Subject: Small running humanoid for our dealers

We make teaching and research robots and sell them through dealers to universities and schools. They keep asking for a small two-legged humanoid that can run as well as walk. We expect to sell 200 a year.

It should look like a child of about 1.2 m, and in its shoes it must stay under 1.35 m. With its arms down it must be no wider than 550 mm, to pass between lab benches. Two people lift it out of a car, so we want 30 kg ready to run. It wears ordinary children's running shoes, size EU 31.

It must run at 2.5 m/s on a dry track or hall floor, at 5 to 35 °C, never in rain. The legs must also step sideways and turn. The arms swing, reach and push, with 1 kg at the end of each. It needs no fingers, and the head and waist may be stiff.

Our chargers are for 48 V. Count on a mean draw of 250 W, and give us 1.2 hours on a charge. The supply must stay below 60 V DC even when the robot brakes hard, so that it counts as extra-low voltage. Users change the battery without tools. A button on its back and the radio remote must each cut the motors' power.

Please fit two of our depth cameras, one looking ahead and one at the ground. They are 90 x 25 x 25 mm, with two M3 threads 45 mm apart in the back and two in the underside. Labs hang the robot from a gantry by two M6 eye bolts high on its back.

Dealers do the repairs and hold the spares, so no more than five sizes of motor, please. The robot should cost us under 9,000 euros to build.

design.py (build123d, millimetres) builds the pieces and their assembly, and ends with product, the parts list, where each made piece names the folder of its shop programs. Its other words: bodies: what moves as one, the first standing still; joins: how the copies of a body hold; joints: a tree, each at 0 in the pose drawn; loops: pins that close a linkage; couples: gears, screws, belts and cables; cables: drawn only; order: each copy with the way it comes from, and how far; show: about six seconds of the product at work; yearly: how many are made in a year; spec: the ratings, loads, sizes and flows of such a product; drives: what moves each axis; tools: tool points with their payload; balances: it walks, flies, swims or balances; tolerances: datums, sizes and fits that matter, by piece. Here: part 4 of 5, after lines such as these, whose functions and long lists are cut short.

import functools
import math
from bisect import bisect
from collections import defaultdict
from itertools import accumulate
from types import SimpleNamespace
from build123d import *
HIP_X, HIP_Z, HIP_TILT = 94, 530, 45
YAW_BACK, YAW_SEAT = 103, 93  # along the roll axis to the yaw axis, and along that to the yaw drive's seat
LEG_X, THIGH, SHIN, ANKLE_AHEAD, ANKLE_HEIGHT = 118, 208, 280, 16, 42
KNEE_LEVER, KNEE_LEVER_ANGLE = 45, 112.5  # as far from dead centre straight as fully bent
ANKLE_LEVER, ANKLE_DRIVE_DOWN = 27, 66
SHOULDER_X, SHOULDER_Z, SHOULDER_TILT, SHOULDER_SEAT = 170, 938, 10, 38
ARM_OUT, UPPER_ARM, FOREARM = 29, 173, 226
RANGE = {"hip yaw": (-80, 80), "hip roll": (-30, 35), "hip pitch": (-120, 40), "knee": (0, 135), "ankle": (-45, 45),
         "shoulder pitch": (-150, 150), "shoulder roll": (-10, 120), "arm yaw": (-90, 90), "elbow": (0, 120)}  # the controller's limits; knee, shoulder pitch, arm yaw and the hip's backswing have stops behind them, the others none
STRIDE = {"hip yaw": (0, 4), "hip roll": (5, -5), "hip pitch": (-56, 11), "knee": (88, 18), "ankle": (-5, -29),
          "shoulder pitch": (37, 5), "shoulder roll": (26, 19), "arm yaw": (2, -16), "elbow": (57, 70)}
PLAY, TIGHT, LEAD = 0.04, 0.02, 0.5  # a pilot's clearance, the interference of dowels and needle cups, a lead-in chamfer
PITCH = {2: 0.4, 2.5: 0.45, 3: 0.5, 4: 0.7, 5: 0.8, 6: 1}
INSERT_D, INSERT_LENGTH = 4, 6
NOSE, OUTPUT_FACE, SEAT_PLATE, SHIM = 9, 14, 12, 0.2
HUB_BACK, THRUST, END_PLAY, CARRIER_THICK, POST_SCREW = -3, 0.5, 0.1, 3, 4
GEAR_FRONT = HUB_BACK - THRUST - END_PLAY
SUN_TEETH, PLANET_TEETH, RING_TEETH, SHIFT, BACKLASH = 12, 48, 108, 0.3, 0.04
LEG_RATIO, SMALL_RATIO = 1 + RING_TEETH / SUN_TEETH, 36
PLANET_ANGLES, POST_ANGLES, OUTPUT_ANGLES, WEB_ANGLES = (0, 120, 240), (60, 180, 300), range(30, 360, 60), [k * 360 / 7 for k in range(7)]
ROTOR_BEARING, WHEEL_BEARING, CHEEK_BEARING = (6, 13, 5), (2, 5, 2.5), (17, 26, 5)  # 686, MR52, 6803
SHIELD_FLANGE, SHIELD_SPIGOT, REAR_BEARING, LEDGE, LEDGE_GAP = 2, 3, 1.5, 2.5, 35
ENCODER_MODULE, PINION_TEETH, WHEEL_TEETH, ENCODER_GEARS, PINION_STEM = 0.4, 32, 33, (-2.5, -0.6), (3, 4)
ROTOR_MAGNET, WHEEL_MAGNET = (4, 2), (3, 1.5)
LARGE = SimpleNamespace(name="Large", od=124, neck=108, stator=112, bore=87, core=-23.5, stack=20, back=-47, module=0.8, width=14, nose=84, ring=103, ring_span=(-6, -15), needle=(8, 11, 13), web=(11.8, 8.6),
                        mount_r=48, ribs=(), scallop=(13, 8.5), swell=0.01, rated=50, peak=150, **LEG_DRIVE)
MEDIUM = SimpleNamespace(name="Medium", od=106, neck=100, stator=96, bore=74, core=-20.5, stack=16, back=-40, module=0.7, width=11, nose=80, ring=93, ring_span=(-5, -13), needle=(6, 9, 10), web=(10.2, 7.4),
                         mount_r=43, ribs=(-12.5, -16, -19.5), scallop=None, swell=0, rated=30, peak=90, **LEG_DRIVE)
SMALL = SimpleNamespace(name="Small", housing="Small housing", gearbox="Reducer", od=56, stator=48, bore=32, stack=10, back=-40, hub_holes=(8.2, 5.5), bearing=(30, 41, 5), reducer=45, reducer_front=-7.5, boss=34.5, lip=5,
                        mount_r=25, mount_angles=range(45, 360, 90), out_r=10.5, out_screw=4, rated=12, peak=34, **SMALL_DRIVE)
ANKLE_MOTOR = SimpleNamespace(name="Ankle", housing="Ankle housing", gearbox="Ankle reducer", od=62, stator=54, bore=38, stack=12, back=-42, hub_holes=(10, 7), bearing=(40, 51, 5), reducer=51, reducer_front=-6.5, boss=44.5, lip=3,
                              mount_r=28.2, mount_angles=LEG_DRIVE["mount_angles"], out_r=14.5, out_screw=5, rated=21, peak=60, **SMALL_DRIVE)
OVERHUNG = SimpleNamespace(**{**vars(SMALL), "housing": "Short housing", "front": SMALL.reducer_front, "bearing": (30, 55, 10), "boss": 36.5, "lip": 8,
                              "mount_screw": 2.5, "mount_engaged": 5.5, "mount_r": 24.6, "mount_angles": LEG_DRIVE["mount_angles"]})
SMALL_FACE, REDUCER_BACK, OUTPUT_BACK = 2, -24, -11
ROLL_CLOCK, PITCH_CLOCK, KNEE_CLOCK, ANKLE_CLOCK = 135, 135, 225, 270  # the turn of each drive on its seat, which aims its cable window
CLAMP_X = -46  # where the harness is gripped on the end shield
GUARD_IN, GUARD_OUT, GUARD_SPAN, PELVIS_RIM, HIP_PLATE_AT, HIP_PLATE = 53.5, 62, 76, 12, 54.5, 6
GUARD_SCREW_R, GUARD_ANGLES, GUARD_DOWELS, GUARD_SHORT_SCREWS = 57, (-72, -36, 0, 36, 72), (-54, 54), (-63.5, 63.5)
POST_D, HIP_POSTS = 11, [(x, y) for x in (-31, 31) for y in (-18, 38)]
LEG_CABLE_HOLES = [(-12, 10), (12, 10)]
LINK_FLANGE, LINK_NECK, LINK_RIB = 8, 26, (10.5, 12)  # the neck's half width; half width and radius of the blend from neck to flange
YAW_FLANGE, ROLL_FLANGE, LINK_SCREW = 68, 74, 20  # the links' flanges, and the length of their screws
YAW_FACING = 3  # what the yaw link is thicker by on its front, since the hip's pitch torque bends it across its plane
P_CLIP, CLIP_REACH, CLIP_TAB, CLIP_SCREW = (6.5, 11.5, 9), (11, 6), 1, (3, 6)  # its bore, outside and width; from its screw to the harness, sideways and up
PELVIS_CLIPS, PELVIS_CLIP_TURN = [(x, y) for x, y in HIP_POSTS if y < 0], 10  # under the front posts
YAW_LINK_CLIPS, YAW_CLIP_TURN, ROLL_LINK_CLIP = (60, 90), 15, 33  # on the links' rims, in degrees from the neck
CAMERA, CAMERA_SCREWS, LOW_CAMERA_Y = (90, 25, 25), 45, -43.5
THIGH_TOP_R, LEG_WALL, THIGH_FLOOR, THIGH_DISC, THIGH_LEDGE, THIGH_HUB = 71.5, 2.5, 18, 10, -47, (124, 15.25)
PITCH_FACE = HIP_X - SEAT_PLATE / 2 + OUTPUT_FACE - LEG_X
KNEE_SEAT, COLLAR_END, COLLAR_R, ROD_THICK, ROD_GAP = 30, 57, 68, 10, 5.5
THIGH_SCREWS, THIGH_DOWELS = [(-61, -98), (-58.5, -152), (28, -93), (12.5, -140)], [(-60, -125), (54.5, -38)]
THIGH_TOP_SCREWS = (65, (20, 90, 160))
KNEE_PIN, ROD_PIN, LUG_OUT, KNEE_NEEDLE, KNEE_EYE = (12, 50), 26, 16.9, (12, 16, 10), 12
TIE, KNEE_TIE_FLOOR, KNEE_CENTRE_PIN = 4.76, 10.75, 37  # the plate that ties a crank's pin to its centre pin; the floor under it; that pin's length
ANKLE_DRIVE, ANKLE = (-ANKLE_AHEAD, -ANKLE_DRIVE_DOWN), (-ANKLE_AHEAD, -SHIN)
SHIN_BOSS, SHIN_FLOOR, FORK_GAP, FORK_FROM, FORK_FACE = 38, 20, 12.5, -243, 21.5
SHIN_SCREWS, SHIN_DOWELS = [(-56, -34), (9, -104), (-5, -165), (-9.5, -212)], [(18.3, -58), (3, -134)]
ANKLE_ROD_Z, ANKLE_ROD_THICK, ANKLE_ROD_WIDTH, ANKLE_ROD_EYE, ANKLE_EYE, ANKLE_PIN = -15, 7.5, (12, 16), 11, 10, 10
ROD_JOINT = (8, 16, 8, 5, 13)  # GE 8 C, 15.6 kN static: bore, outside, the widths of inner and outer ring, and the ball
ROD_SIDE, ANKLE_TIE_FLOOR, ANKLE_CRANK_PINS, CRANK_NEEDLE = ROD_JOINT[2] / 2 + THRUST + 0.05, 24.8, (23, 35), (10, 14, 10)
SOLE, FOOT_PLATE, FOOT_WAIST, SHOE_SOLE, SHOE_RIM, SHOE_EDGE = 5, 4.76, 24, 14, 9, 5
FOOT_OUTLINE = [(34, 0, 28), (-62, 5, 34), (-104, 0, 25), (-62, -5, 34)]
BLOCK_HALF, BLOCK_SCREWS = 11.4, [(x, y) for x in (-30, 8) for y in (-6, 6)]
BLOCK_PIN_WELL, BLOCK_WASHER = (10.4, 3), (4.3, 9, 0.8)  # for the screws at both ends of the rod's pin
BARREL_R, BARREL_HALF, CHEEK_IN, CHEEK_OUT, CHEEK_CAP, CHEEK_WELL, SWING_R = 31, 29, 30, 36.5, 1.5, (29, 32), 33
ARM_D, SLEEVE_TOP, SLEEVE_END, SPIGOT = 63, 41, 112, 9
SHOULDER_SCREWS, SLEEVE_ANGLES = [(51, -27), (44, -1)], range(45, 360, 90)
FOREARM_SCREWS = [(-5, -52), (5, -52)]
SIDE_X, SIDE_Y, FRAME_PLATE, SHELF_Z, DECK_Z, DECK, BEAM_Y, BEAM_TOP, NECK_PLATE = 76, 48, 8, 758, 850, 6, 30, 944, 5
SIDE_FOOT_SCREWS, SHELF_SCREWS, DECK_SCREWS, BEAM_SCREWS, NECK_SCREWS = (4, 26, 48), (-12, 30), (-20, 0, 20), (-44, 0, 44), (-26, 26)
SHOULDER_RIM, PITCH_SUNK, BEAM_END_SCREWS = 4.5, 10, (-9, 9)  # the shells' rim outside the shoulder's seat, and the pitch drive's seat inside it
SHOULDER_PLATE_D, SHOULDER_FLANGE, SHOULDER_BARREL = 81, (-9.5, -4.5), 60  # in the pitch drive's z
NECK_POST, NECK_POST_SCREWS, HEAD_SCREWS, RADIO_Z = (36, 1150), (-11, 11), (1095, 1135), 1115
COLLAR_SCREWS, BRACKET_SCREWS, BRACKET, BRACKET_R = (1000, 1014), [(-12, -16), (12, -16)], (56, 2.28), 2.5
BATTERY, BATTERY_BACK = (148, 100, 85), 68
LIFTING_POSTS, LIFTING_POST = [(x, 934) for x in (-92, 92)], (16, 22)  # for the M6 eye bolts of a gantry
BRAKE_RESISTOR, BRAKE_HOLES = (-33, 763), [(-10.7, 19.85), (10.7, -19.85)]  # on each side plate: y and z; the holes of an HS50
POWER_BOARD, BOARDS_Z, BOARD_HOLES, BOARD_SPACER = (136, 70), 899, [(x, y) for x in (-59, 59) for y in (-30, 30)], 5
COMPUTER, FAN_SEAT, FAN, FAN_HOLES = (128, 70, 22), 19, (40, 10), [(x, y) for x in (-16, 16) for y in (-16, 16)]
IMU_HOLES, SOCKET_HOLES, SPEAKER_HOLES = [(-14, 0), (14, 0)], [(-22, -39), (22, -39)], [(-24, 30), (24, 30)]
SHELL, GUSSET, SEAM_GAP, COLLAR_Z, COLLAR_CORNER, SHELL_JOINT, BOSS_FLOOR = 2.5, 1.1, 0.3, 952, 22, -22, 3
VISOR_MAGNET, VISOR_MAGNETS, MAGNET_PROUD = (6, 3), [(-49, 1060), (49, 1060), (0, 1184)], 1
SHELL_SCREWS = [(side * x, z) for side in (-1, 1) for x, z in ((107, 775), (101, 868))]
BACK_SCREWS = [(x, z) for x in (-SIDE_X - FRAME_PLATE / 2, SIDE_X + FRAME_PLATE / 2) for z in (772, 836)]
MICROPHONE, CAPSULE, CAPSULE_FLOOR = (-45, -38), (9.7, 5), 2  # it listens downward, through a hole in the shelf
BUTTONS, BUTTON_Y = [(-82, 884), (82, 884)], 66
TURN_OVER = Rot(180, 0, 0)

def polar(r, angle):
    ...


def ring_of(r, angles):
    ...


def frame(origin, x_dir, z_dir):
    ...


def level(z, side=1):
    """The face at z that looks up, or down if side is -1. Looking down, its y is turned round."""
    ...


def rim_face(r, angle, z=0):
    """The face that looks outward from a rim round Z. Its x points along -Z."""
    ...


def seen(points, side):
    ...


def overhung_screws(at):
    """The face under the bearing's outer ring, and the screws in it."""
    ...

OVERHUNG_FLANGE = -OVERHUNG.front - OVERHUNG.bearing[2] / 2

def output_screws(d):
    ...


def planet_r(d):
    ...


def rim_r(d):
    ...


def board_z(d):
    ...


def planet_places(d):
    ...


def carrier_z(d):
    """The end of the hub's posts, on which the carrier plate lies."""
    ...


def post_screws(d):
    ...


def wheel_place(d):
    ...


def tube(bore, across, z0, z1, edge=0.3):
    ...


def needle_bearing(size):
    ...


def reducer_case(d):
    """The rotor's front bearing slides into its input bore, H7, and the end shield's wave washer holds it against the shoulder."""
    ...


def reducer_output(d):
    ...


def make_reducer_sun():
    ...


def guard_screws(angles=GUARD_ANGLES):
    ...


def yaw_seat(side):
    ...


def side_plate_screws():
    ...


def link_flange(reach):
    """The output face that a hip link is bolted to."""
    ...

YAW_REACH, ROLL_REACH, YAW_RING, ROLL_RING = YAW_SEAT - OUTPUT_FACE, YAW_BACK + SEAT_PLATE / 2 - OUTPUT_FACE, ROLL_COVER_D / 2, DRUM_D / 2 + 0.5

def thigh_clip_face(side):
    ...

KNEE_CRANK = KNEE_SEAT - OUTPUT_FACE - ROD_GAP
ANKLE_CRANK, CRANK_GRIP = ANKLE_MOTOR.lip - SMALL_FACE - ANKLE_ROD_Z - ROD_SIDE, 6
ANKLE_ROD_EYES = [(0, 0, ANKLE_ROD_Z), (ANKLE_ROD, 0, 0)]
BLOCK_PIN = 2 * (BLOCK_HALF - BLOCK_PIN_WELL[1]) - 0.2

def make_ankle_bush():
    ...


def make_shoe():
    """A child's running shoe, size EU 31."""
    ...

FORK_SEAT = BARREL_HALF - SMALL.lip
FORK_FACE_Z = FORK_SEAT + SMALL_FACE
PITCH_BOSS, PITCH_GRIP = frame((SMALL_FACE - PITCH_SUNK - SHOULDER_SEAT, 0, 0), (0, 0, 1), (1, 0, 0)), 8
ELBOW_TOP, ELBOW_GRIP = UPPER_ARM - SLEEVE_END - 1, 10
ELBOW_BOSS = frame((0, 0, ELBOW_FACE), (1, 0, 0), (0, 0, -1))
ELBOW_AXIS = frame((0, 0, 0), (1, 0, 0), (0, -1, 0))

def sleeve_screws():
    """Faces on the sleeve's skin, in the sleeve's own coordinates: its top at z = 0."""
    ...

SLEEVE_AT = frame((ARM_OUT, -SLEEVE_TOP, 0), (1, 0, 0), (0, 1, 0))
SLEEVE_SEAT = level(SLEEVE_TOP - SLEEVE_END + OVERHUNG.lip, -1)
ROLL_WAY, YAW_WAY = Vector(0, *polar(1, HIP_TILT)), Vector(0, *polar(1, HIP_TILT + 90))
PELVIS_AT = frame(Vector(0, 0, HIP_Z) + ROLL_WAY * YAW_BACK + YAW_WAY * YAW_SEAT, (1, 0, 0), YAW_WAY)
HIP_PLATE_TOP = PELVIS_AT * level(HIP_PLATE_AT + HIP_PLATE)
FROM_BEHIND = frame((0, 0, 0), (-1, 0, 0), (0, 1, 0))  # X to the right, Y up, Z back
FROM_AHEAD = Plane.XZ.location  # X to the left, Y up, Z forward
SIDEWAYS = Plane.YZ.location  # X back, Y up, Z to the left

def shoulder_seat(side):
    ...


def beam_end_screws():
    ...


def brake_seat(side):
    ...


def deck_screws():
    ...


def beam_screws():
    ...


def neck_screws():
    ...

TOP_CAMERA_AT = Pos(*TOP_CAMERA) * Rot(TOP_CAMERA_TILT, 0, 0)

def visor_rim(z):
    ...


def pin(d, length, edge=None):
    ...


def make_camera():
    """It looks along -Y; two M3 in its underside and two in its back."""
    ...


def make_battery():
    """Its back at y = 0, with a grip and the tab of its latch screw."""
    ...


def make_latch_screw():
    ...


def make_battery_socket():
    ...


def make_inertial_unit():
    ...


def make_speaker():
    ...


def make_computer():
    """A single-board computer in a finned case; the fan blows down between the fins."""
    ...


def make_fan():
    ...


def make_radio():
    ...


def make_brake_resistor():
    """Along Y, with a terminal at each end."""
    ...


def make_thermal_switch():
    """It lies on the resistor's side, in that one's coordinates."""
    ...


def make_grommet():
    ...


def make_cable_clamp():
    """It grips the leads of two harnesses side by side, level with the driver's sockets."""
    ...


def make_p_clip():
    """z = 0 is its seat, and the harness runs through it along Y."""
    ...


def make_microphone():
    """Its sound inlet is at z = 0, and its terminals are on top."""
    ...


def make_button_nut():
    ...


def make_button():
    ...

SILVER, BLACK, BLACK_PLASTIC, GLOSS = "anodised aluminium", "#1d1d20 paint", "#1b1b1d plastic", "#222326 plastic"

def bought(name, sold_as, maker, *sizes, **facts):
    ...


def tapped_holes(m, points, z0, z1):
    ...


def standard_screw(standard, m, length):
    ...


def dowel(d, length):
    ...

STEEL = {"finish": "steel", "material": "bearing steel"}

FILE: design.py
for place_name, needle in (("Knee", KNEE_NEEDLE), ("Ankle crank", CRANK_NEEDLE)):
    bought(f"{place_name} needle bearing", "full-complement drawn cup needle roller bearing HN{0:02}{2:02} {0}x{1}x{2}".format(*needle), needle_bearing, needle, **STEEL, grams=5)
bought("Wave washer", "wave spring washer for a 686 bearing, 10.4 x 12.8, 15 N", tube, 10.4, 12.8, 0, 0.7, 0.05, finish="steel", material="spring steel", grams=0.1, flexible=True)
for size, rating, grams in ((SMALL, "12 N m rated, 36 N m peak", (85, 55)), (ANKLE_MOTOR, "four planets, 21 N m rated, 63 N m peak", (115, 90))):
    reducer = f"two-stage planetary reducer {size.reducer} mm, {SMALL_RATIO}:1, {rating}"
    bought(f"{size.gearbox} case", reducer, reducer_case, size, finish="steel", material="steel", grams=grams[0])
    bought(f"{size.gearbox} output", reducer, reducer_output, size, finish="steel", material="steel", grams=grams[1], threads=tapped_holes(size.out_screw, output_screws(size), SMALL_FACE, SMALL_FACE - 9))
    bought(f"{size.gearbox} sun", reducer, make_reducer_sun, finish="steel", material="steel", grams=3)
bought("Visor magnet", "MAGNET {}x{}".format(*VISOR_MAGNET), pin, *VISOR_MAGNET, 0.2)
for magnet_name, size in (("Rotor", ROTOR_MAGNET), ("Wheel", WHEEL_MAGNET)):
    bought(f"{magnet_name} encoder magnet", "diametrally magnetised disc magnet N42SH {} x {}".format(*size), pin, *size, 0.1, finish="nickel", material="NdFeB", grams=0.1)
bought("Ankle rod thrust washer", f"hardened thrust washer 8x19x{THRUST}", tube, ROD_JOINT[0] + 0.1, 19, 0, THRUST, 0.05, **STEEL, grams=0.9)
bought("Washer M4", "ISO7089 M4", tube, *BLOCK_WASHER[:2], 0, BLOCK_WASHER[2], 0.05)
bought("Knee thrust washer", "hardened thrust washer AS1226 12x26x1", tube, KNEE_PIN[0] + 0.1, 26, -0.5, 0.5, 0.1, finish="steel", material="bearing steel", grams=3)
bought("Ankle bush", "flanged plain bearing, PTFE on bronze, 10x12x10", make_ankle_bush, finish="bronze", material="bronze", grams=4)
bought("Ankle washer", "large washer ISO 7093 M5, 5.3 x 15 x 1.2", tube, 5.3, 15, 0, 1.2, 0.1, finish="steel", material="steel", grams=1.5)
bought("Grommet", "rubber grommet, bore 12, for a 16 mm hole in 3 mm", make_grommet, finish="black rubber", material="rubber", grams=1)
bought("Cable clamp", "self-adhesive flat cable clamp, 28 wide", make_cable_clamp, finish=BLACK_PLASTIC, material="PA6", grams=1)
bought("Harness clip", f"rubber-lined steel P-clip for a {P_CLIP[0]} mm bundle, {P_CLIP[2]} wide, M{CLIP_SCREW[0]} hole", make_p_clip, finish="black rubber", material="steel", grams=2)
bought("Brake resistor", "aluminium-housed resistor HS50, 2.2 ohm 50 W", make_brake_resistor, finish="#b8963c paint", material="aluminium", grams=32)
bought("Thermal switch", "bimetal thermal cut-out KSD9700, normally closed, opens at 90 C, 60 V 1 A", make_thermal_switch, finish="nickel", material="steel", grams=2)
bought("Insert", f"INSERT M3x{INSERT_LENGTH}", tube, 3, INSERT_D, -INSERT_LENGTH, 0, 0.1)
bought("Board spacer", f"nylon spacer 3.2 x 6 x {BOARD_SPACER}", tube, 3.2, 6, 0, BOARD_SPACER, finish="white plastic", material="PA6", grams=0.1)
bought("Shoe", "child's running shoe EU 31, laced", make_shoe, finish="#b4b6ba fabric", material="foam", grams=130)
bought("Battery", "quick-release lithium-ion battery 48 V 7 Ah 336 Wh, with protection board and thermistor", make_battery, finish=BLACK_PLASTIC, material="PC-ABS", grams=2000)
bought("Battery latch screw", "knurled thumb screw M4x12, nylon patch", make_latch_screw, finish="blackened steel", material="steel", grams=12,
       threads=[{"male": True, "d": 4, "pitch": PITCH[4], "from": [0, 0, 0], "to": [0, 0, -12]}])
bought("Battery socket", "blade battery connector 60 V 80 A", make_battery_socket, finish=BLACK_PLASTIC, material="PA6", grams=20)
bought("Depth camera", "USB stereo depth camera 90 x 25 x 25, 5 V 2 W", make_camera, finish="#101012 plastic", material="aluminium", grams=72,
       threads=tapped_holes(3, [(x * CAMERA_SCREWS / 2, 0) for x in (1, -1)], -CAMERA[2] / 2, 7 - CAMERA[2] / 2)
       + [{"male": False, "d": 3, "pitch": PITCH[3], "from": [x * CAMERA_SCREWS / 2, CAMERA[1] / 2, 0], "to": [x * CAMERA_SCREWS / 2, CAMERA[1] / 2 - 7, 0]} for x in (1, -1)])
bought("Computer", "eight-core single-board computer, 6 TOPS, four CAN ports, 12 V 15 W, in a finned case", make_computer, finish=BLACK, material="aluminium", grams=190,
       threads=tapped_holes(3, FAN_HOLES, FAN_SEAT, FAN_SEAT - 6))
bought("Fan", "fan 40 x 10, 12 V 1 W", make_fan, finish=BLACK_PLASTIC, material="PBT", grams=14)
bought("Inertial unit", "USB inertial measurement unit, 5 V", make_inertial_unit, finish="#b02020 paint", material="aluminium", grams=15)
bought("Speaker", "boxed speaker 4 ohm 3 W", make_speaker, finish=BLACK_PLASTIC, material="ABS", grams=18)
bought("Radio", "USB receiver of the remote control, 2.4 GHz, 5 V, with a stop contact 60 V that opens on command or when the link is lost", make_radio, finish=BLACK_PLASTIC, material="ABS", grams=6)
bought("Microphone", "electret microphone capsule 9.7 mm", make_microphone, finish="aluminium", material="aluminium", grams=1)
BUTTON_THREAD = [{"male": True, "d": 7, "pitch": 0.75, "from": [0, 0, 0], "to": [0, 0, -8]}]
bought("Stop button", "latching stop button 7 mm, normally closed, 60 V 1 A", make_button, finish="#c0281e plastic", material="PA6", grams=5, threads=BUTTON_THREAD)
bought("Power button", "latching push switch 7 mm, 60 V 1 A", make_button, finish="dark grey plastic", material="PA6", grams=5, threads=BUTTON_THREAD)
bought("Button nut", "panel nut M7 x 0.75", make_button_nut, finish="nickel", material="brass", grams=1, threads=[{**BUTTON_THREAD[0], "male": False, "to": [0, 0, 2]}])


PLACES, POSED, MOTORS = defaultdict(list), {}, []
BODIES, JOINTS, JOINS, DRIVES, COUPLES, LOOPS, CABLES, ORDER, TOOLS = {"torso": []}, [], [], [], [], [], [], [], []
SIDES = {1: "left", -1: "right"}
BACK, FRONT = (0, 0, -1), (0, 0, 1)


def axes(side):
    """Each axis of one side, standing straight: the link it is on, the link it moves, a point and a direction."""
    hip, leg, arm = Vector(side * HIP_X, 0, HIP_Z), side * LEG_X, side * (SHOULDER_X + ARM_OUT)
    return {"hip yaw": ("torso", "yaw link", hip + ROLL_WAY * YAW_BACK + YAW_WAY * YAW_REACH, YAW_WAY * side),
            "hip roll": ("yaw link", "roll link", hip + ROLL_WAY * ROLL_REACH, ROLL_WAY * -side),
            "hip pitch": ("roll link", "thigh", (side * (LEG_X + PITCH_FACE), 0, HIP_Z), (1, 0, 0)),
            "knee": ("thigh", "shin", (leg, 0, HIP_Z - THIGH), (1, 0, 0)),
            "ankle": ("shin", "foot", (leg, -ANKLE_AHEAD, ANKLE_HEIGHT), (1, 0, 0)),
            "shoulder pitch": ("torso", "shoulder", shoulder_seat(side).position, Plane(shoulder_seat(side)).z_dir * side),
            "shoulder roll": ("shoulder", "upper arm", (side * SHOULDER_X, -side * FORK_SEAT, SHOULDER_Z), (0, -side, 0)),
            "arm yaw": ("upper arm", "elbow housing", (arm, 0, SHOULDER_Z - SLEEVE_END + OVERHUNG.lip), (0, 0, side)),
            "elbow": ("elbow housing", "forearm", (arm + FORK_SEAT, 0, SHOULDER_Z - UPPER_ARM), (-1, 0, 0))}


def stride(axis, side):
    return STRIDE[axis][side < 0]


def swing(at, axis, angle):
    return Pos(Vector(at)) * Location((0, 0, 0), tuple(axis), angle) * Pos(-Vector(at))


def standing_height():
    """The lift that sets the right shoe on the floor."""
    foot = Location()
    for name, (_, _, at, axis) in list(axes(-1).items())[:5]:
        foot *= swing(at, axis, stride(name, -1))
    rim = [(x + dx, y + dy) for x, y, r in FOOT_OUTLINE for dx, dy in ring_of(r + SHOE_RIM - SHOE_EDGE, range(0, 360, 5))]
    return SHOE_EDGE - min((foot * Pos(y - LEG_X, x - ANKLE_AHEAD, SHOE_EDGE - SHOE_SOLE)).position.Z for x, y in rim)


FRAMES = {"torso": Pos(0, 0, standing_height())}


def numbers(v):
    return [round(c, 5) for c in Vector(v)]


def point(body_name, at):
    return numbers((FRAMES[body_name] * Pos(Vector(at))).position)


def direction(location, way):
    return numbers((location * Pos(Vector(way))).position - location.position)


def hinge(name, on, moves, at, axis, angle, limits=None):
    FRAMES[moves], BODIES[moves] = FRAMES[on] * swing(at, axis, angle), []
    JOINTS.append({"name": name, "type": "hinge", "on": on, "moves": moves, "at": point(on, at), "axis": direction(FRAMES[on], axis), **({"range": [v - angle for v in limits]} if limits else {})})
    return SimpleNamespace(name=name, on=on, moves=moves, axis=axis, angle=angle)


def limb_joints(side):
    link = lambda name: name if name == "torso" else f"{SIDES[side]} {name}"
    return {name: hinge(link(name), link(on), link(moves), at, axis, stride(name, side), RANGE[name]) for name, (on, moves, at, axis) in axes(side).items()}


# ======== Placing and putting together

def place(piece, body_name, at):
    PLACES[piece].append(FRAMES[body_name] * at)
    name = f"{piece}-{len(PLACES[piece])}"
    POSED[name] = PLACES[piece][-1]
    BODIES[body_name].append(name)
    return name


def put(steps, names, way=None, travel=0, like=None, then=None):
    """A step of the order; way is in the coordinates of the first copy, or of the copy "like"; then."""
    names = [names] if isinstance(names, str) else names
    if then:
        steps.append({"put": names, "path": [direction(POSED[like or names[0]], move) for move in (Vector(way) * travel, then)]})
    else:
        steps.append({"put": names, **({"from": direction(POSED[like or names[0]], way), "travel": travel} if way else {})})
    return names[0]


def fit(steps, piece, body_name, at, way=None, travel=0, **joins):
    """Places a copy, puts it in, and joins it: press=copy, glue=copy."""
    name = put(steps, place(piece, body_name, at), way, travel)
    JOINS.extend([name, other, how] for how, other in joins.items())
    return name


def group(steps, inner, way, travel, then=None):
    """Builds inner aside and brings it in along way, in the coordinates of its first copy; then."""
    first = next(s["put"][0] for s in inner if "put" in s)
    steps.append({"group": first + " unit", "steps": inner})
    put(steps, f"@{first} unit", way, travel, first, then)


def screws(steps, standard, m, length, body_name, at, points, then=None):
    piece = standard_screw(standard, m, length)
    put(steps, [place(piece, body_name, at * Pos(*p)) for p in points], FRONT, length + 2, then=then)


def bearing(steps, kind, at, way, travel, inner_body, outer_body, seat=None):
    """seat: the copy that its outer ring is pressed into, unless it slides."""
    rings = [place(f"{kind} inner ring", inner_body, at), place(f"{kind} outer ring", outer_body, at)]
    put(steps, rings, way, travel)
    JOINS.extend([[rings[1], seat, "press"]] if seat else [])
    return rings[0]


def encoder_unit(piece, magnet, body_name, at):
    steps = []
    gear = fit(steps, piece, body_name, at)
    fit(steps, magnet, body_name, at * level(ENCODER_GEARS[0]), BACK, 4, glue=gear)
    return steps, gear


def press_bearing(steps, seat, z, way, travel, rotor, shaft):
    """Presses a rotor bearing on its journal; its outer ring will slide into its seat."""
    JOINS.append([bearing(steps, "Rotor bearing", seat * level(z), way, travel, rotor.moves, rotor.on), shaft, "press"])


def close_drive(steps, d, seat, rotor, shaft):
    """End shield, the encoder's two gears and the driver board. rotor: its hinge."""
    fixed, at, shield_steps, ratio = rotor.on, seat * level(d.back), [], -PINION_TEETH / WHEEL_TEETH
    face, wheel_at, name = at * level(-SHIELD_FLANGE, -1), at * Pos(*wheel_place(d)) * Rot(0, 0, d.wheel_angle), rotor.name.replace("rotor", "encoder wheel")
    hinge(name, fixed, name, wheel_at.position, rotor.axis, ratio * rotor.angle)
    shield = fit(shield_steps, f"{d.name} end shield", fixed, at)
    fit(shield_steps, "Wave washer", fixed, at * level(REAR_BEARING - 0.5), FRONT, 8)
    race = bearing(shield_steps, "Encoder bearing", wheel_at * level(SHIELD_SPIGOT - WHEEL_BEARING[2]), FRONT, 8, name, fixed, shield)
    wheel_steps, wheel = encoder_unit("Encoder wheel", "Wheel encoder magnet", name, wheel_at)
    group(shield_steps, wheel_steps, BACK, 10)
    if not d.small:
        fit(shield_steps, "Cable clamp", fixed, face * Pos(CLAMP_X, 0), FRONT, 8, glue=shield)
    group(steps, shield_steps, BACK, 12)
    screws(steps, "ISO4762", d.cover_screw, 6 if d.small else 8, fixed, face, seen(ring_of(rim_r(d), d.shield_angles), -1))
    pinion_steps, pinion = encoder_unit("Encoder pinion", "Rotor encoder magnet", rotor.moves, at * Rot(0, 0, d.wheel_angle))
    group(steps, pinion_steps, BACK, 12)
    JOINS.extend([[race, wheel, "press"], [pinion, shaft, "glue"]])
    COUPLES.append({"follows": name, "drive": rotor.name, "ratio": ratio, "between": [wheel, pinion]})
    board = seat * level(board_z(d), -1)
    MOTORS.append((d, fixed, seat))
    fit(steps, "Small driver board" if d.small else "Leg driver board", fixed, board, FRONT, 10)
    screws(steps, "ISO4762", d.board_screw, 6, fixed, board * level(d.board_t), ring_of(d.board_r, d.board_angles))


def cover_drive(steps, d, cover, seat, fixed):
    fit(steps, cover, fixed, seat, BACK, 65)
    screws(steps, "ISO4762", d.cover_screw, 12, fixed, seat * level(d.back - SHIELD_FLANGE - d.cover_floor, -1), seen(ring_of(rim_r(d), d.cover_angles), -1))


def list_drive(d, axis_name, motor):
    DRIVES.append({"joint": axis_name, "by": motor, "rated": d.rated, "peak": d.peak, "speed": d.speed, "brake": False})


def leg_drive(d, joint, seat, face, cover, axis_name=None):
    """The steps that build a hip or knee drive on seat; face is the driven link's own face, which clocks the carrier."""
    steps, fixed, out, n, deep = [], joint.on, joint.moves, d.name, -d.back
    across = (seat.inverse() * face * Pos(1, 0, 0)).position
    clock = math.degrees(math.atan2(across.Y, across.X))
    carrier, spin = seat * Rot(0, 0, clock), -RING_TEETH / PLANET_TEETH
    rotor = hinge(f"{joint.name} rotor", fixed, f"{joint.name} rotor", (seat * level(d.core)).position, joint.axis, LEG_RATIO * joint.angle)
    on_pins = lambda piece, z: [place(piece, out, carrier * Pos(*p, z)) for p in planet_places(d)]
    housing = fit(steps, f"{n} housing", fixed, seat)
    race = bearing(steps, "Leg output bearing", seat * level(NOSE - d.bearing[2]), FRONT, 12, out, fixed, housing)
    hub_steps = []
    hub = fit(hub_steps, f"{n} output hub", out, carrier)
    nose_race = bearing(hub_steps, "Rotor bearing", seat * level(HUB_BACK), BACK, 22, rotor.moves, out, hub)
    pins = on_pins(f"{n} planet pin", OUTPUT_FACE)
    put(hub_steps, pins, FRONT, deep)
    JOINS.extend([p, hub, "press"] for p in (race, *pins))
    put(hub_steps, on_pins(f"{n} planet thrust washer", HUB_BACK - THRUST), BACK, 20)
    group(steps, hub_steps, BACK, deep + 20)
    ring = fit(steps, f"{n} ring gear", fixed, seat, BACK, deep, glue=housing)
    planets = []
    for k, angle in enumerate(PLANET_ANGLES, 1):
        at = carrier * Rot(0, 0, angle) * Pos(planet_r(d), 0, GEAR_FRONT - d.width / 2) * Rot(0, 0, 180 / PLANET_TEETH + spin * clock)
        wheel = hinge(f"{joint.name} planet {k}", out, f"{joint.name} planet {k}", at.position, joint.axis, spin * joint.angle).moves
        fit(steps, f"{n} planet needle cage", wheel, at, BACK, deep)
        planets.append(fit(steps, f"{n} planet", wheel, at, BACK, deep))
        COUPLES.append({"follows": wheel, "drive": joint.name, "ratio": spin, "between": [planets[-1], ring], "planet": True})
    put(steps, on_pins(f"{n} planet thrust washer", carrier_z(d)), BACK, deep)
    fit(steps, f"{n} carrier plate", out, carrier * level(carrier_z(d)), BACK, deep)
    screws(steps, "ISO10642", POST_SCREW, 10, out, carrier * level(carrier_z(d) - CARRIER_THICK, -1), post_screws(d))
    shaft_at, cup_steps = seat * Rot(0, 0, LEG_RATIO * clock), []
    shaft = fit(steps, f"{n} sun shaft", rotor.moves, shaft_at, BACK, deep + 5)
    fit(steps, f"{n} gear cover", fixed, seat, BACK, deep, glue=ring)  # over 10 g of NLGI 1 lithium grease with EP additives
    cup = fit(cup_steps, f"{n} rotor cup", rotor.moves, shaft_at)
    magnets = fit(cup_steps, f"{n} rotor", rotor.moves, shaft_at, FRONT, 25, glue=cup)
    group(steps, cup_steps, BACK, 30)
    JOINS.extend([[nose_race, shaft, "press"], [cup, shaft, "glue"]])
    motor = [fit(steps, f"{n} stator", fixed, seat, BACK, 30, glue=housing), magnets]  # last, so that the housing's bore guides it over the magnets
    press_bearing(steps, seat, d.back + REAR_BEARING, BACK, 10, rotor, shaft)
    close_drive(steps, d, seat, rotor, shaft)
    if cover:
        cover_drive(steps, d, cover, seat, fixed)
    fit(steps, f"{n} outer ring shim", fixed, seat * level(NOSE), FRONT, 12)
    fit(steps, "Inner ring shim", out, seat * level(NOSE), FRONT, 12)
    COUPLES.append({"follows": rotor.name, "drive": joint.name, "ratio": LEG_RATIO, "between": [shaft, planets[0]], "planet": True})
    list_drive(d, axis_name or joint.name, motor)
    return steps


def small_drive(d, joint, seat, face, cover="Small lid", axis_name=None):
    steps, fixed, out, n = [], joint.on, joint.moves, d.name
    rotor = hinge(f"{joint.name} rotor", fixed, f"{joint.name} rotor", (seat * level(d.core)).position, joint.axis, 0)
    housing = fit(steps, d.housing, fixed, seat)
    race = d is not OVERHUNG and bearing(steps, f"{n} output bearing", seat * level(-d.bearing[2]), FRONT, 8, out, fixed, housing)
    case, output, sun = place(f"{d.gearbox} case", fixed, seat), place(f"{d.gearbox} output", out, face * level(-SMALL_FACE)), place(f"{d.gearbox} sun", rotor.moves, seat)
    put(steps, [case, output, sun], BACK, 48)
    rotor_steps = []  # both bearings go on at the bench, where the press has the shaft's other end for its anvil
    shaft = fit(rotor_steps, f"{n} rotor shaft", rotor.moves, seat)
    press_bearing(rotor_steps, seat, REDUCER_BACK, FRONT, 14, rotor, shaft)
    press_bearing(rotor_steps, seat, d.back + REAR_BEARING, BACK, 10, rotor, shaft)
    magnets = fit(rotor_steps, f"{n} rotor", rotor.moves, seat, BACK, 18, glue=shaft)
    JOINS.extend([[case, housing, "glue"], *[[race, output, "press"]] * bool(race), [sun, shaft, "glue"]])
    group(steps, rotor_steps, BACK, 32)
    motor = [fit(steps, f"{n} stator", fixed, seat, BACK, 20, glue=housing), magnets]
    close_drive(steps, d, seat, rotor, shaft)
    if cover:
        cover_drive(steps, d, cover, seat, fixed)
    COUPLES.append({"follows": rotor.name, "drive": joint.name, "ratio": SMALL_RATIO, "between": [sun, output], "unit": True})
    list_drive(d, axis_name or joint.name, motor)
    return steps


def mount(steps, d, drive_steps, seat, fixed, then=None, facing=0):
    """Brings a drive to its seat and bolts it down."""
    group(steps, drive_steps, BACK, 22 if then else 70, then)
    if d is OVERHUNG:
        at, points, m = overhung_screws(seat)
        screws(steps, "ISO10642", m, round(OVERHUNG_FLANGE + d.mount_engaged), fixed, at, points)
    elif d.small:
        screws(steps, "ISO10642", d.mount_screw, d.lip + d.mount_engaged, fixed, seat * level(d.lip), ring_of(d.mount_r, d.mount_angles))
    elif d is MEDIUM:
        screws(steps, "ISO10642", d.mount_screw, 25, fixed, seat * level(SEAT_PLATE + facing), ring_of(d.mount_r, d.mount_angles))
    else:
        screws(steps, "ISO4762", d.mount_screw, 20, fixed, seat * level(SEAT_PLATE - 5), ring_of(d.mount_r, d.mount_angles))


def overhung_unit(piece, at, joint, seat, face):
    """The steps that build a shoulder plate or an arm sleeve with its drive, and with the bearing that carries the arm."""
    steps, half = [], OVERHUNG.bearing[2] / 2
    holder = fit(steps, piece, joint.on, at)
    mount(steps, OVERHUNG, small_drive(OVERHUNG, joint, seat, face), seat, joint.on)
    JOINS.append([bearing(steps, "Arm bearing", seat * level(-half), FRONT, 22, joint.moves, joint.on, holder), f"Reducer output-{len(PLACES['Reducer output'])}", "press"])
    fit(steps, "Clamp ring", joint.on, seat * level(half), FRONT, 12)
    return steps


def parallel_link(joint, crank_at, pin_at, end_at):
    """Crank and rod that keep parallel to a joint's lever; gives the crank's hinge and the rod's body."""
    crank = hinge(f"{joint.name} crank", joint.on, f"{joint.name} crank", crank_at, joint.axis, joint.angle, RANGE[joint.name.split()[1]])
    rod = hinge(f"{joint.name} rod", crank.moves, f"{joint.name} rod", pin_at, joint.axis, -joint.angle).moves
    LOOPS.append({"between": [rod, joint.moves], "at": point(rod, end_at), "axis": direction(FRAMES[rod], joint.axis)})
    return crank, rod


def knee_rod_steps(rod, at):
    steps = []
    piece = fit(steps, "Knee rod", rod, at)
    for x in (0, THIGH):
        fit(steps, "Knee needle bearing", rod, at * Pos(x, 0), FRONT, 12, press=piece)
    return steps


def ankle_rod_steps(rod, at, pinned_to):
    """pinned_to: the bodies of crank and foot, on whose pins the bearings' inner rings stay."""
    steps = []
    piece = fit(steps, "Ankle rod", rod, at)
    for eye, body_name in zip(ANKLE_ROD_EYES, pinned_to):
        bearing(steps, "Ankle rod bearing", at * Pos(*eye), FRONT, 12, body_name, rod, piece)
    return steps


def crank_with_pins(steps, piece, body_name, face, pins, travel):
    """pins: the piece and the place (x, z) of each. Gives their copies."""
    crank_steps = []
    crank = fit(crank_steps, piece, body_name, face)
    names = [fit(crank_steps, pin_piece, body_name, face * Pos(x, 0, z), FRONT, 14, press=crank) for pin_piece, x, z in pins]
    group(steps, crank_steps, FRONT, travel)
    return names


def tie_pins(steps, piece, body_name, at, pins):
    tie = fit(steps, piece, body_name, at, FRONT, 18)
    JOINS.extend([p, tie, "glue"] for p in pins)  # anaerobic retaining compound for gaps to 0.25, which fills the play and bears 30 MPa at the drive's peak


def leg_plane(side, height):
    """X back and Z outward; Y is up on the left and down on the right, where the pieces are mirrored."""
    plane = frame((side * LEG_X, 0, height), (0, 1, 0), (side, 0, 0))
    return plane, lambda x, y, z=0, turn=0: plane * Pos(x, side * y, z) * Rot(0, 0, side * turn)


def foot_steps(side, joints, crank, rod, rod_at):
    steps, foot = [], joints["ankle"].moves
    floor = frame((side * LEG_X, -ANKLE_AHEAD, 0), (0, 1, 0), (0, 0, 1))
    at = floor * Pos(0, 0, ANKLE_HEIGHT) * Plane.XZ.location
    block = fit(steps, "Ankle block", foot, at)
    for way in (1, -1):
        fit(steps, "Ankle bush", foot, at * level(way * BLOCK_HALF, way), FRONT, 12, press=block)
    plate = fit(steps, "Foot plate", foot, floor * level(SOLE), BACK, 10)
    screws(steps, "ISO10642", 4, 12, foot, floor * level(SOLE, -1), BLOCK_SCREWS)
    sole = fit(steps, "Sole", foot, floor, BACK, 10, glue=plate)
    fit(steps, "Foot cover", foot, floor, FRONT, 55, glue=sole)
    put(steps, [place("Ankle rod thrust washer", foot, at * Pos(-ANKLE_LEVER, 0, z)) for z in (-ROD_SIDE, ROD_SIDE - THRUST)], (-1, 1, 0), 45)  # grease holds them to the block's cheeks
    group(steps, ankle_rod_steps(rod, rod_at, (crank, foot)), (-1, 0, 0), 40)
    fit(steps, "Ankle block pin", foot, at * Pos(-ANKLE_LEVER, 0, -BLOCK_PIN / 2), FRONT, 25, press=block)
    for way in (1, -1):
        well = at * Pos(-ANKLE_LEVER, 0) * level(way * (BLOCK_HALF - BLOCK_PIN_WELL[1]), way)
        fit(steps, "Washer M4", foot, well, FRONT, 6)
        screws(steps, "ISO7380", 4, 6, foot, well * level(BLOCK_WASHER[2]), [(0, 0)])
    return steps, floor


def shin_steps(side, joints, knee_rod, knee_rod_at):
    d, steps, shin, name = ANKLE_MOTOR, [], joints["knee"].moves, SIDES[side].capitalize()
    plane, at = leg_plane(side, HIP_Z - THIGH)
    crank_pin = (ANKLE_DRIVE[0] - ANKLE_LEVER, ANKLE_DRIVE[1], ANKLE_ROD_Z)
    crank, rod = parallel_link(joints["ankle"], at(*ANKLE_DRIVE).position, at(*crank_pin).position, at(crank_pin[0], -SHIN).position)
    seat, face = at(*ANKLE_DRIVE, 0, ANKLE_CLOCK) * level(d.lip, -1), at(*ANKLE_DRIVE, 0, 180) * level(d.lip - SMALL_FACE, -1)
    outer = fit(steps, f"{name} shin outer", shin, plane)
    fit(steps, "Knee needle bearing", shin, at(0, 0, (ROD_GAP + LUG_OUT) / 2), FRONT, 14, press=outer)
    fit(steps, "Knee rod pin", shin, at(*polar(KNEE_LEVER, KNEE_LEVER_ANGLE), -ROD_PIN / 2), BACK, 14, press=outer)
    for p in SHIN_DOWELS:
        fit(steps, dowel(4, 12), shin, at(*p, -6), BACK, 8, press=outer)
    mount(steps, d, small_drive(d, crank, seat, face, None, joints["ankle"].name), seat, shin)
    cover_drive(steps, d, "Ankle cap", seat, shin)
    tie = ANKLE_CRANK + 2 * ROD_SIDE
    pins = crank_with_pins(steps, "Ankle crank", crank.moves, face, [("Ankle crank pin", ANKLE_LEVER, tie + TIE - ANKLE_CRANK_PINS[0]), ("Ankle centre pin", 0, 2)], 12)
    screws(steps, "ISO4762", d.out_screw, 12, crank.moves, face * level(CRANK_GRIP), output_screws(d))
    fit(steps, "Ankle rod thrust washer", crank.moves, face * Pos(ANKLE_LEVER, 0, ANKLE_CRANK), FRONT, 16)
    foot, floor = foot_steps(side, joints, crank.moves, rod, at(*crank_pin[:2], 0, -90))
    group(steps, foot, (0, 0, -side), 65)
    fit(steps, "Ankle rod thrust washer", crank.moves, face * Pos(ANKLE_LEVER, 0, tie - THRUST), FRONT, 8)
    tie_pins(steps, "Ankle tie", crank.moves, face * level(tie), pins)
    group(steps, knee_rod_steps(knee_rod, knee_rod_at), BACK, 25)
    inner_steps = []
    inner = fit(inner_steps, f"{name} shin inner", shin, plane)
    fit(inner_steps, "Knee needle bearing", shin, at(0, 0, -(ROD_GAP + LUG_OUT) / 2), BACK, 14, press=inner)
    fit(inner_steps, "Ankle crank needle bearing", shin, at(*ANKLE_DRIVE, -ANKLE_TIE_FLOOR - LEAD - CRANK_NEEDLE[2] / 2), FRONT, 36, press=inner)
    group(steps, inner_steps, BACK, 45)
    screws(steps, "ISO4762", 4, 20, shin, plane * level(-11, -1), seen(SHIN_SCREWS, -side))
    fit(steps, "Ankle pin", shin, at(*ANKLE, FORK_FACE), FRONT, 46)
    fit(steps, "Ankle washer", shin, at(*ANKLE) * level(-FORK_FACE, -1), FRONT, 6)
    screws(steps, "ISO7380", 5, 10, shin, at(*ANKLE) * level(-FORK_FACE - 1.2, -1), [(0, 0)])
    return steps, floor, seat


def clip_seats(side):
    """The P-clips of a leg's harness, named for the joint that the loop beside each crosses."""
    yaw_link, (upper, lower) = yaw_link_at(side), YAW_LINK_CLIPS
    return {"before yaw": PELVIS_AT * Pos(*PELVIS_CLIPS[side > 0]) * level(-SEAT_PLATE, -1) * Rot(0, 0, 90 + side * (90 + PELVIS_CLIP_TURN)),
            "after yaw": yaw_link * rim_face(YAW_RING, side * upper) * Rot(0, 0, 180 - side * YAW_CLIP_TURN),
            "before roll": yaw_link * rim_face(YAW_RING, side * lower),
            "before pitch": roll_link_at(side) * rim_face(ROLL_RING, -side * ROLL_LINK_CLIP),
            "after pitch": leg_plane(side, HIP_Z)[0] * thigh_clip_face(side) * Rot(0, 0, 180)}


def clip_harness(steps, body_name, at):
    fit(steps, "Harness clip", body_name, at, FRONT, 15)
    screws(steps, "ISO4762", *CLIP_SCREW, body_name, at * level(CLIP_TAB), [(0, 0)])


def leg(side, joints):
    steps, name, yaw, roll, pitch = ORDER, SIDES[side].capitalize(), joints["hip yaw"], joints["hip roll"], joints["hip pitch"]
    yaw_link, roll_link, clips = yaw_link_at(side), roll_link_at(side), clip_seats(side)
    plane, at = leg_plane(side, HIP_Z)
    seats = {"hip roll": yaw_link * level(-SEAT_PLATE / 2) * Rot(0, 0, -side * ROLL_CLOCK), "hip pitch": roll_link * level(-SEAT_PLATE / 2) * Rot(0, 0, side * PITCH_CLOCK),
             "knee": at(0, 0, 0, KNEE_CLOCK) * level(KNEE_SEAT, -1)}
    fit(steps, "Yaw link", yaw.moves, yaw_link, (-1, 0, 0), 20)
    for way in (1, -1):  # three from each side of the neck
        screws(steps, "ISO10642", 5, LINK_SCREW, yaw.moves, yaw_link * link_flange(YAW_REACH) * level(LINK_FLANGE), [p for p in output_screws(MEDIUM) if way * p[1] > 0], then=(0, way * 30, 0))
    mount(steps, MEDIUM, leg_drive(MEDIUM, roll, seats["hip roll"], roll_link * link_flange(ROLL_REACH), "Roll drum"), seats["hip roll"], yaw.moves, facing=YAW_FACING)
    for body_name, clip in ((yaw.on, "before yaw"), (yaw.moves, "after yaw"), (yaw.moves, "before roll")):
        clip_harness(steps, body_name, clips[clip])
    link_steps = []
    fit(link_steps, "Roll link", roll.moves, roll_link)
    clip_harness(link_steps, roll.moves, clips["before pitch"])
    group(steps, link_steps, (-1, 0, 0), 20)
    screws(steps, "ISO10642", 5, LINK_SCREW, roll.moves, roll_link * link_flange(ROLL_REACH) * level(LINK_FLANGE), output_screws(MEDIUM))
    mount(steps, LARGE, leg_drive(LARGE, pitch, seats["hip pitch"], plane * level(PITCH_FACE), "Pitch drum"), seats["hip pitch"], roll.moves, then=(*polar(150, 180 - side * PITCH_CLOCK), 0))
    fit(steps, "Harness duct", roll.moves, seats["hip pitch"] * Rot(0, 0, 90 * side), (1, 0, 0), 8, glue=f"Pitch drum-{len(PLACES['Pitch drum'])}")
    inner_steps = []
    inner = fit(inner_steps, f"{name} thigh inner", pitch.moves, plane)
    fit(inner_steps, "Knee needle bearing", pitch.moves, at(0, 0, -KNEE_TIE_FLOOR - LEAD - KNEE_NEEDLE[2] / 2), FRONT, 22, press=inner)
    group(steps, inner_steps, FRONT, 40)
    screws(steps, "ISO10642", 5, 20, pitch.moves, plane * level(-KNEE_TIE_FLOOR), output_screws(LARGE))

    lever, lower = polar(KNEE_LEVER, KNEE_LEVER_ANGLE), []
    crank, rod = parallel_link(joints["knee"], at(0, 0, KNEE_SEAT - OUTPUT_FACE).position, at(*lever).position, at(lever[0], lever[1] - THIGH).position)
    face = at(0, 0, 0, KNEE_LEVER_ANGLE) * level(KNEE_SEAT - OUTPUT_FACE, -1)
    outer = fit(lower, f"{name} thigh outer", pitch.moves, plane)
    clip_harness(lower, pitch.moves, clips["after pitch"])
    mount(lower, LARGE, leg_drive(LARGE, crank, seats["knee"], face, None, joints["knee"].name), seats["knee"], pitch.moves)
    tie = KNEE_CRANK + 2 * ROD_GAP
    pins = crank_with_pins(lower, "Knee crank", crank.moves, face, [("Knee rod pin", KNEE_LEVER, tie + TIE - ROD_PIN), ("Knee centre pin", 0, 0.5)], 25)
    screws(lower, "ISO10642", 5, 20, crank.moves, face * level(KNEE_CRANK), output_screws(LARGE))
    for p in THIGH_DOWELS:
        fit(lower, dowel(4, 12), pitch.moves, at(*p, -6), BACK, 8, press=outer)
    fit(lower, "Knee pin", pitch.moves, at(0, -THIGH, -KNEE_PIN[1] / 2), BACK, 10, press=outer)
    fit(lower, "Knee thrust washer", pitch.moves, at(0, -THIGH, THIGH_FLOOR - 0.5), BACK, 45)
    shin, floor, seats["ankle"] = shin_steps(side, joints, rod, at(*lever, 0, -90))
    group(lower, shin, BACK, 65)
    tie_pins(lower, "Knee tie", crank.moves, face * level(tie), pins)
    fit(lower, "Knee thrust washer", pitch.moves, at(0, -THIGH, 0.5 - THIGH_FLOOR), BACK, 10)
    group(steps, lower, FRONT, 50)
    screws(steps, "ISO4762", 4, 30, pitch.moves, plane * level(-21, -1), seen(THIGH_SCREWS, -side))
    screws(steps, "ISO4762", 3, 35, pitch.moves, plane * level(KNEE_SEAT), seen(ring_of(*THIGH_TOP_SCREWS), side))
    cover_drive(steps, LARGE, "Knee drum", seats["knee"], pitch.moves)
    steps.append({"put": [place("Shoe", joints["ankle"].moves, floor)], "in_place": "tied"})  # pulled over the foot, then laced
    return seats


def yaw_link_at(side):
    return frame(Vector(side * HIP_X, 0, HIP_Z) + ROLL_WAY * YAW_BACK, YAW_WAY, -ROLL_WAY)


def roll_link_at(side):
    return frame((side * HIP_X, 0, HIP_Z), ROLL_WAY, (side, 0, 0))


def close_fork(steps, half, cap, joint, at, cap_turn, between=None):
    body_name, idle_steps = joint.moves, []
    driven = fit(steps, f"{half} driven half", body_name, at, FRONT, 45)
    screws(steps, "ISO4762", 4, 12, body_name, at * level(CHEEK_WELL[1]), output_screws(SMALL))
    held = between and fit(steps, *between)
    idle = fit(idle_steps, f"{half} idle half", body_name, at)
    bearing(idle_steps, "Cheek bearing", at * level(-CHEEK_IN - CHEEK_BEARING[2]), FRONT, 8, joint.on, body_name, idle)
    group(steps, idle_steps, BACK, 45)
    for way, cheek in ((1, driven), (-1, idle)):
        fit(steps, cap, body_name, at * Rot(0, 0, cap_turn) * level(way * CHEEK_OUT, way), FRONT, 5, glue=cheek)  # adhesive tape, which peels off to reach the screws
    return held


def arm(side, joints, pitch_seat):
    """Both arms have the same pieces: the right shoulder is the left one turned about the upright, and from the sleeve down they lie alike."""
    steps, shoulder, upper, housing, forearm = ORDER, *(joints[n].moves for n in ("shoulder pitch", "shoulder roll", "arm yaw", "elbow"))
    fork = frame((side * SHOULDER_X, 0, SHOULDER_Z), (side, 0, 0), (0, -side, 0))
    link, sleeve = fork * Rot(0, 0, SHOULDER_TILT), fork * SLEEVE_AT * Rot(0, 0, 90 - 90 * side)
    barrel = frame((side * (SHOULDER_X + ARM_OUT), 0, SHOULDER_Z - UPPER_ARM), (0, 1, 0), (0, 0, 1))
    elbow = barrel * ELBOW_AXIS
    seats = {"shoulder roll": link * level(FORK_SEAT) * Rot(0, 0, 180), "arm yaw": sleeve * SLEEVE_SEAT, "elbow": elbow * level(FORK_SEAT) * Rot(0, 0, -90)}
    link_steps, shim = [], level(OVERHUNG.bearing[2] / 2)
    cradle = fit(link_steps, "Shoulder link", shoulder, link)
    fit(link_steps, "Cable cup", shoulder, pitch_seat, BACK, 15, glue=cradle)
    fit(steps, "Arm shim", shoulder, pitch_seat * shim, FRONT, 12)
    group(steps, link_steps, (1, 0, 0), 20)
    screws(steps, "ISO4762", 4, PITCH_GRIP + 6, shoulder, link * PITCH_BOSS * level(PITCH_GRIP), output_screws(SMALL))
    mount(steps, SMALL, small_drive(SMALL, joints["shoulder roll"], seats["shoulder roll"], fork * level(FORK_FACE_Z), "Trunnion lid"), seats["shoulder roll"], shoulder)
    close_fork(steps, "Upper arm", "Shoulder cap", joints["shoulder roll"], fork, -15)
    screws(steps, "ISO4762", 3, 20, upper, fork * level(-12, -1), seen(SHOULDER_SCREWS, -1))
    group(steps, overhung_unit("Arm sleeve", sleeve, joints["arm yaw"], seats["arm yaw"], barrel * ELBOW_BOSS), BACK, 20)
    for at in sleeve_screws():
        screws(steps, "ISO10642", 3, 10, upper, sleeve * at, [(0, 0)])
    fit(steps, "Arm shim", housing, seats["arm yaw"] * shim, FRONT, 12)
    fit(steps, "Elbow housing", housing, barrel, BACK, 15)
    screws(steps, "ISO4762", 4, ELBOW_GRIP + 6, housing, barrel * ELBOW_BOSS * level(ELBOW_GRIP), output_screws(SMALL))
    mount(steps, SMALL, small_drive(SMALL, joints["elbow"], seats["elbow"], elbow * level(FORK_FACE_Z), "Trunnion lid"), seats["elbow"], housing)
    tube_name = close_fork(steps, "Forearm", "Elbow cap", joints["elbow"], elbow, 0, ("Forearm tube", forearm, barrel, BACK, 30))
    screws(steps, "ISO4762", 3, 40, forearm, elbow * level(-18.5, -1), seen(FOREARM_SCREWS, -1))
    ball = fit(steps, "Hand ball", forearm, barrel * level(-FOREARM), BACK, 36, glue=tube_name)
    TOOLS.append({"on": ball, "at": numbers(POSED[ball].position), "payload_kg": 1})
    return seats

def torso(joints):
    steps, t, seats = ORDER, "torso", {}
    pelvis = fit(steps, "Pelvis", t, PELVIS_AT)
    for p in LEG_CABLE_HOLES:
        fit(steps, "Grommet", t, PELVIS_AT * Pos(*p, -SEAT_PLATE), BACK, 10, snap=pelvis)
    for side in SIDES:
        seat = seats[side, "hip yaw"] = PELVIS_AT * yaw_seat(side)
        mount(steps, MEDIUM, leg_drive(MEDIUM, joints[side]["hip yaw"], seat, yaw_link_at(side) * link_flange(YAW_REACH), "Yaw cover"), seat, t)
        at = PELVIS_AT * Pos(side * HIP_X, 0, PELVIS_RIM) * Rot(0, 0, 90 - 90 * side)
        guard = fit(steps, "Hip guard", t, at, FRONT, 50)
        for p in ring_of(GUARD_SCREW_R, GUARD_DOWELS):
            fit(steps, dowel(3, 10), t, at * Pos(*p, HIP_PLATE_AT - PELVIS_RIM - 6), FRONT, 8, press=guard)
    put(steps, [place("Hip post", t, PELVIS_AT * Pos(*p, PELVIS_RIM)) for p in HIP_POSTS], FRONT, 50)
    plate, plate_steps = PELVIS_AT * level(HIP_PLATE_AT), []
    hip_plate = fit(plate_steps, "Hip plate", t, plate)
    for side in SIDES:
        fit(plate_steps, "Side plate", t, SIDEWAYS * level(side * (SIDE_X + FRAME_PLATE / 2)), (0, 1, 0), 20)
    screws(plate_steps, "ISO10642", 4, 16, t, plate * TURN_OVER, seen(side_plate_screws(), -1))
    for side in SIDES:
        resistor = fit(plate_steps, "Brake resistor", t, brake_seat(side), FRONT, 10)
        screws(plate_steps, "ISO4762", 3, 8, t, brake_seat(side) * level(2), BRAKE_HOLES)
        fit(plate_steps, "Thermal switch", t, brake_seat(side), (1, 0, 0), 5, glue=resistor)
    fit(plate_steps, "Depth camera", t, plate * Pos(0, LOW_CAMERA_Y, -CAMERA[2] / 2) * Rot(0, 180, 0), FRONT, 10)
    screws(plate_steps, "ISO10642", 3, 10, t, HIP_PLATE_TOP, [(x * CAMERA_SCREWS / 2, LOW_CAMERA_Y) for x in (1, -1)])
    fit(plate_steps, "Camera bezel", t, plate * FROM_AHEAD * level(CAMERA[1] / 2 - LOW_CAMERA_Y), FRONT, 5, glue=hip_plate)
    group(steps, plate_steps, FRONT, 40)
    screws(steps, "ISO10642", 4, 60, t, HIP_PLATE_TOP, guard_screws() + HIP_POSTS)
    screws(steps, "ISO10642", 3, 12, t, HIP_PLATE_TOP, guard_screws(GUARD_SHORT_SCREWS))

    shelf_steps = []
    shelf = fit(shelf_steps, "Battery shelf", t, level(SHELF_Z))
    fit(shelf_steps, "Microphone", t, Pos(*MICROPHONE, SHELF_Z + CAPSULE_FLOOR), FRONT, 8, glue=shelf)
    fit(shelf_steps, "Battery socket", t, Pos(0, SOCKET_HOLES[0][1], SHELF_Z + DECK), FRONT, 10)
    screws(shelf_steps, "ISO4762", 3, 8, t, level(SHELF_Z + DECK + 3), SOCKET_HOLES)
    fit(shelf_steps, "Speaker", t, Pos(0, SPEAKER_HOLES[0][1]) * level(SHELF_Z, -1), FRONT, 10)
    screws(shelf_steps, "ISO4762", 3, 8, t, level(SHELF_Z - 3, -1), seen(SPEAKER_HOLES, -1))
    group(steps, shelf_steps, FRONT, 110)
    for side in SIDES:
        screws(steps, "ISO4762", 3, 16, t, SIDEWAYS * level(side * (SIDE_X + FRAME_PLATE), side), seen([(y, SHELF_Z + DECK / 2) for y in SHELF_SCREWS], side))

    deck_steps, beam_face = [], BEAM_Y + FRAME_PLATE
    fit(deck_steps, "Deck", t, level(DECK_Z))
    fit(deck_steps, "Shoulder beam", t, FROM_AHEAD * level(-BEAM_Y - FRAME_PLATE / 2), (0, 1, 0), 10)
    put(deck_steps, [place("Lifting post", t, FROM_BEHIND * Pos(*p, beam_face)) for p in LIFTING_POSTS], FRONT, 10)
    screws(deck_steps, "ISO10642", 6, 16, t, FROM_AHEAD * level(-BEAM_Y), LIFTING_POSTS)
    fit(deck_steps, "Shoulder beam", t, FROM_AHEAD * level(BEAM_Y + FRAME_PLATE / 2), (0, 1, 0), 10)
    screws(deck_steps, "ISO10642", 4, 12, t, level(DECK_Z, -1), beam_screws())
    fit(deck_steps, "Inertial unit", t, level(DECK_Z + DECK), FRONT, 95)
    screws(deck_steps, "ISO4762", 3, 8, t, level(DECK_Z + DECK + 3), IMU_HOLES)
    group(steps, deck_steps, FRONT, 10)
    screws(steps, "ISO10642", 4, 16, t, level(DECK_Z + DECK), deck_screws())
    board, computer = FROM_AHEAD * Pos(0, BOARDS_Z, beam_face), FROM_BEHIND * Pos(0, BOARDS_Z, beam_face)
    put(steps, [place("Board spacer", t, board * Pos(*p)) for p in BOARD_HOLES], FRONT, 10)
    fit(steps, "Power board", t, board * level(BOARD_SPACER), FRONT, 10)
    screws(steps, "ISO4762", 3, 12, t, board * level(BOARD_SPACER + 1.6), BOARD_HOLES)
    fit(steps, "Computer", t, computer, FRONT, 15)
    screws(steps, "ISO4762", 3, 8, t, computer * level(3), BOARD_HOLES)
    fit(steps, "Fan", t, computer * level(FAN_SEAT), FRONT, 12)
    screws(steps, "ISO4762", 3, 14, t, computer * level(FAN_SEAT + FAN[1]), FAN_HOLES)

    neck_steps = []
    fit(neck_steps, "Neck plate", t, level(BEAM_TOP))
    fit(neck_steps, "Neck post", t, FROM_AHEAD, (0, 1, 0), 10)
    screws(neck_steps, "ISO10642", 4, 12, t, level(BEAM_TOP, -1), [(x, 0) for x in NECK_POST_SCREWS])
    group(steps, neck_steps, FRONT, 10)
    screws(steps, "ISO10642", 4, 12, t, level(BEAM_TOP + NECK_PLATE), neck_screws())
    camera_steps = []
    fit(camera_steps, "Camera bracket", t, level(BEAM_TOP + NECK_PLATE))
    fit(camera_steps, "Depth camera", t, TOP_CAMERA_AT, (0, -1, 0), 10)
    screws(camera_steps, "ISO4762", 3, 8, t, TOP_CAMERA_AT * FROM_BEHIND * level(CAMERA[1] / 2 + BRACKET[1]), [(x * CAMERA_SCREWS / 2, 0) for x in (1, -1)])
    group(steps, camera_steps, (0, -1, 0), 30)
    screws(steps, "ISO4762", 3, 6, t, level(BEAM_TOP + NECK_PLATE + BRACKET[1]), BRACKET_SCREWS)
    for side in SIDES:
        seat = seats[side, "shoulder pitch"] = shoulder_seat(side) * level(-PITCH_SUNK) * Rot(0, 0, 90 * side)
        plate = seat * Rot(0, 0, -90)
        face = frame((side * SHOULDER_X, 0, SHOULDER_Z), (side, 0, 0), (0, -side, 0)) * Rot(0, 0, SHOULDER_TILT) * PITCH_BOSS
        group(steps, overhung_unit("Shoulder plate", plate, joints[side]["shoulder pitch"], seat, face), FRONT, 60)
        screws(steps, "ISO10642", 4, 16, t, plate * level(SHOULDER_FLANGE[1]), beam_end_screws())
    return seats


def shell_unit(piece, way, inserts, magnets=None):
    """Brings a shell with its threaded inserts from that way; gives its magnets, which lie behind (1) or ahead (-1) of the visor's rim."""
    steps, glued = [], []
    shell = fit(steps, piece, "torso", Location())
    for at in inserts:
        fit(steps, "Insert", "torso", at, FRONT, 8, press=shell)  # melted in hot, which sets the plastic round its knurl
    for x, z in VISOR_MAGNETS if magnets else ():
        glued.append(fit(steps, "Visor magnet", "torso", FROM_BEHIND * Pos(x, z) * level(visor_rim(z) - MAGNET_PROUD, magnets), BACK, 8, glue=shell))
    group(ORDER, steps, way, 110)
    return glued


def shells():
    steps, t, back_steps, half = ORDER, "torso", [], FRAME_PLATE / 2
    shell_unit("Chest shell", (0, -1, 0), [FROM_BEHIND * Pos(*p, SHELL_JOINT) for p in SHELL_SCREWS])
    shell_unit("Collar", (0, -1, 0), [FROM_BEHIND * Pos(0, z, -half) for z in COLLAR_SCREWS])
    screws(steps, "ISO4762", 3, 14, t, FROM_BEHIND * level(half), [(0, z) for z in COLLAR_SCREWS])
    fit(back_steps, "Back shell", t, Location())
    for piece, p in zip(("Stop button", "Power button"), BUTTONS):
        fit(back_steps, piece, t, FROM_BEHIND * Pos(*p, BUTTON_Y), FRONT, 25)
        fit(back_steps, "Button nut", t, FROM_BEHIND * Pos(*p) * level(BUTTON_Y - BOSS_FLOOR, -1), FRONT, 14)
    group(steps, back_steps, (0, 1, 0), 110)
    screws(steps, "ISO4762", 3, 10, t, FROM_BEHIND * level(SIDE_Y + BOSS_FLOOR), BACK_SCREWS)
    screws(steps, "ISO4762", 3, 10, t, FROM_BEHIND * level(SHELL_JOINT + BOSS_FLOOR), SHELL_SCREWS)
    head_magnets = shell_unit("Head shell", FRONT, [FROM_AHEAD * Pos(0, z, -half) for z in HEAD_SCREWS], 1)
    screws(steps, "ISO4762", 3, 14, t, FROM_AHEAD * level(half), [(0, z) for z in HEAD_SCREWS])
    fit(steps, "Radio", t, FROM_AHEAD * Pos(0, RADIO_Z, half), FRONT, 10, glue="Neck post-1")  # adhesive tape
    JOINS.extend([*pair, "magnet"] for pair in zip(shell_unit("Visor", (0, -1, 0), [], -1), head_magnets))
    fit(steps, "Battery", t, Pos(0, BATTERY_BACK, SHELF_Z + DECK), (0, 1, 0), 110)
    fit(steps, "Battery latch screw", t, FROM_BEHIND * Pos(0, DECK_Z + DECK / 2, SIDE_Y + 9), FRONT, 20)


LIMB_JOINTS = {side: limb_joints(side) for side in SIDES}
SEATS = torso(LIMB_JOINTS)
for limb_side in SIDES:
    SEATS.update({(limb_side, axis): at for axis, at in leg(limb_side, LIMB_JOINTS[limb_side]).items()})
for limb_side in SIDES:
    SEATS.update({(limb_side, axis): at for axis, at in arm(limb_side, LIMB_JOINTS[limb_side], SEATS[limb_side, "shoulder pitch"]).items()})
shells()


# ======== Cables. A run is (body, place, point, point, ...), with the points in that place's coordinates

RED, BLACK_RUBBER, GREY = "#b81d18 rubber", "black rubber", "#55575b rubber"
RIBBON, COILED, STRAND = 1.4, 0.5, 3.4  # the thickness of the small drives' flat cable, and of the shoulder's 12 mm ribbon; the spacing of a leg harness's leads
LEG_LEADS = [(3.2, RED, (1.6, 135)), (3.2, BLACK_RUBBER, (1.6, -45)), (2, BLACK_RUBBER, (2.15, 45))]  # plus, minus and bus, finely stranded in silicone, and where each lies in a round bundle


def posed(body_name, at, *points):
    return [(body_name, (FRAMES[body_name] * at * Pos(Vector(p))).position) for p in points]


def cable(d, finish, *runs):
    stops = [stop for run in runs for stop in posed(*run)]
    legs = [b - a for (_, a), (_, b) in zip(stops, stops[1:])]
    ways = [legs[0], *(a * (b.length / a.length) + b * (a.length / b.length) for a, b in zip(legs, legs[1:])), legs[-1]]
    CABLES.append({"d": d, "finish": finish, "through": [[body_name, numbers(p), numbers(way.normalized())] for (body_name, p), way in zip(stops, ways)]})


def backward(run):
    return (*run[:2], *run[:1:-1])


def drive_leads(d, body_name, seat):
    """The three phases, straight from the winding into the board: 0.75 mm2 on the small drives, 2.5 mm2 on the legs'."""
    for p, finish in zip(ring_of(d.phase_r, d.phase_angles), (RED, BLACK_RUBBER, GREY)):
        cable(1.6 if d.small else 3.2, finish, (body_name, seat, (*p, d.core - d.stack - d.winding), (*p, board_z(d))))
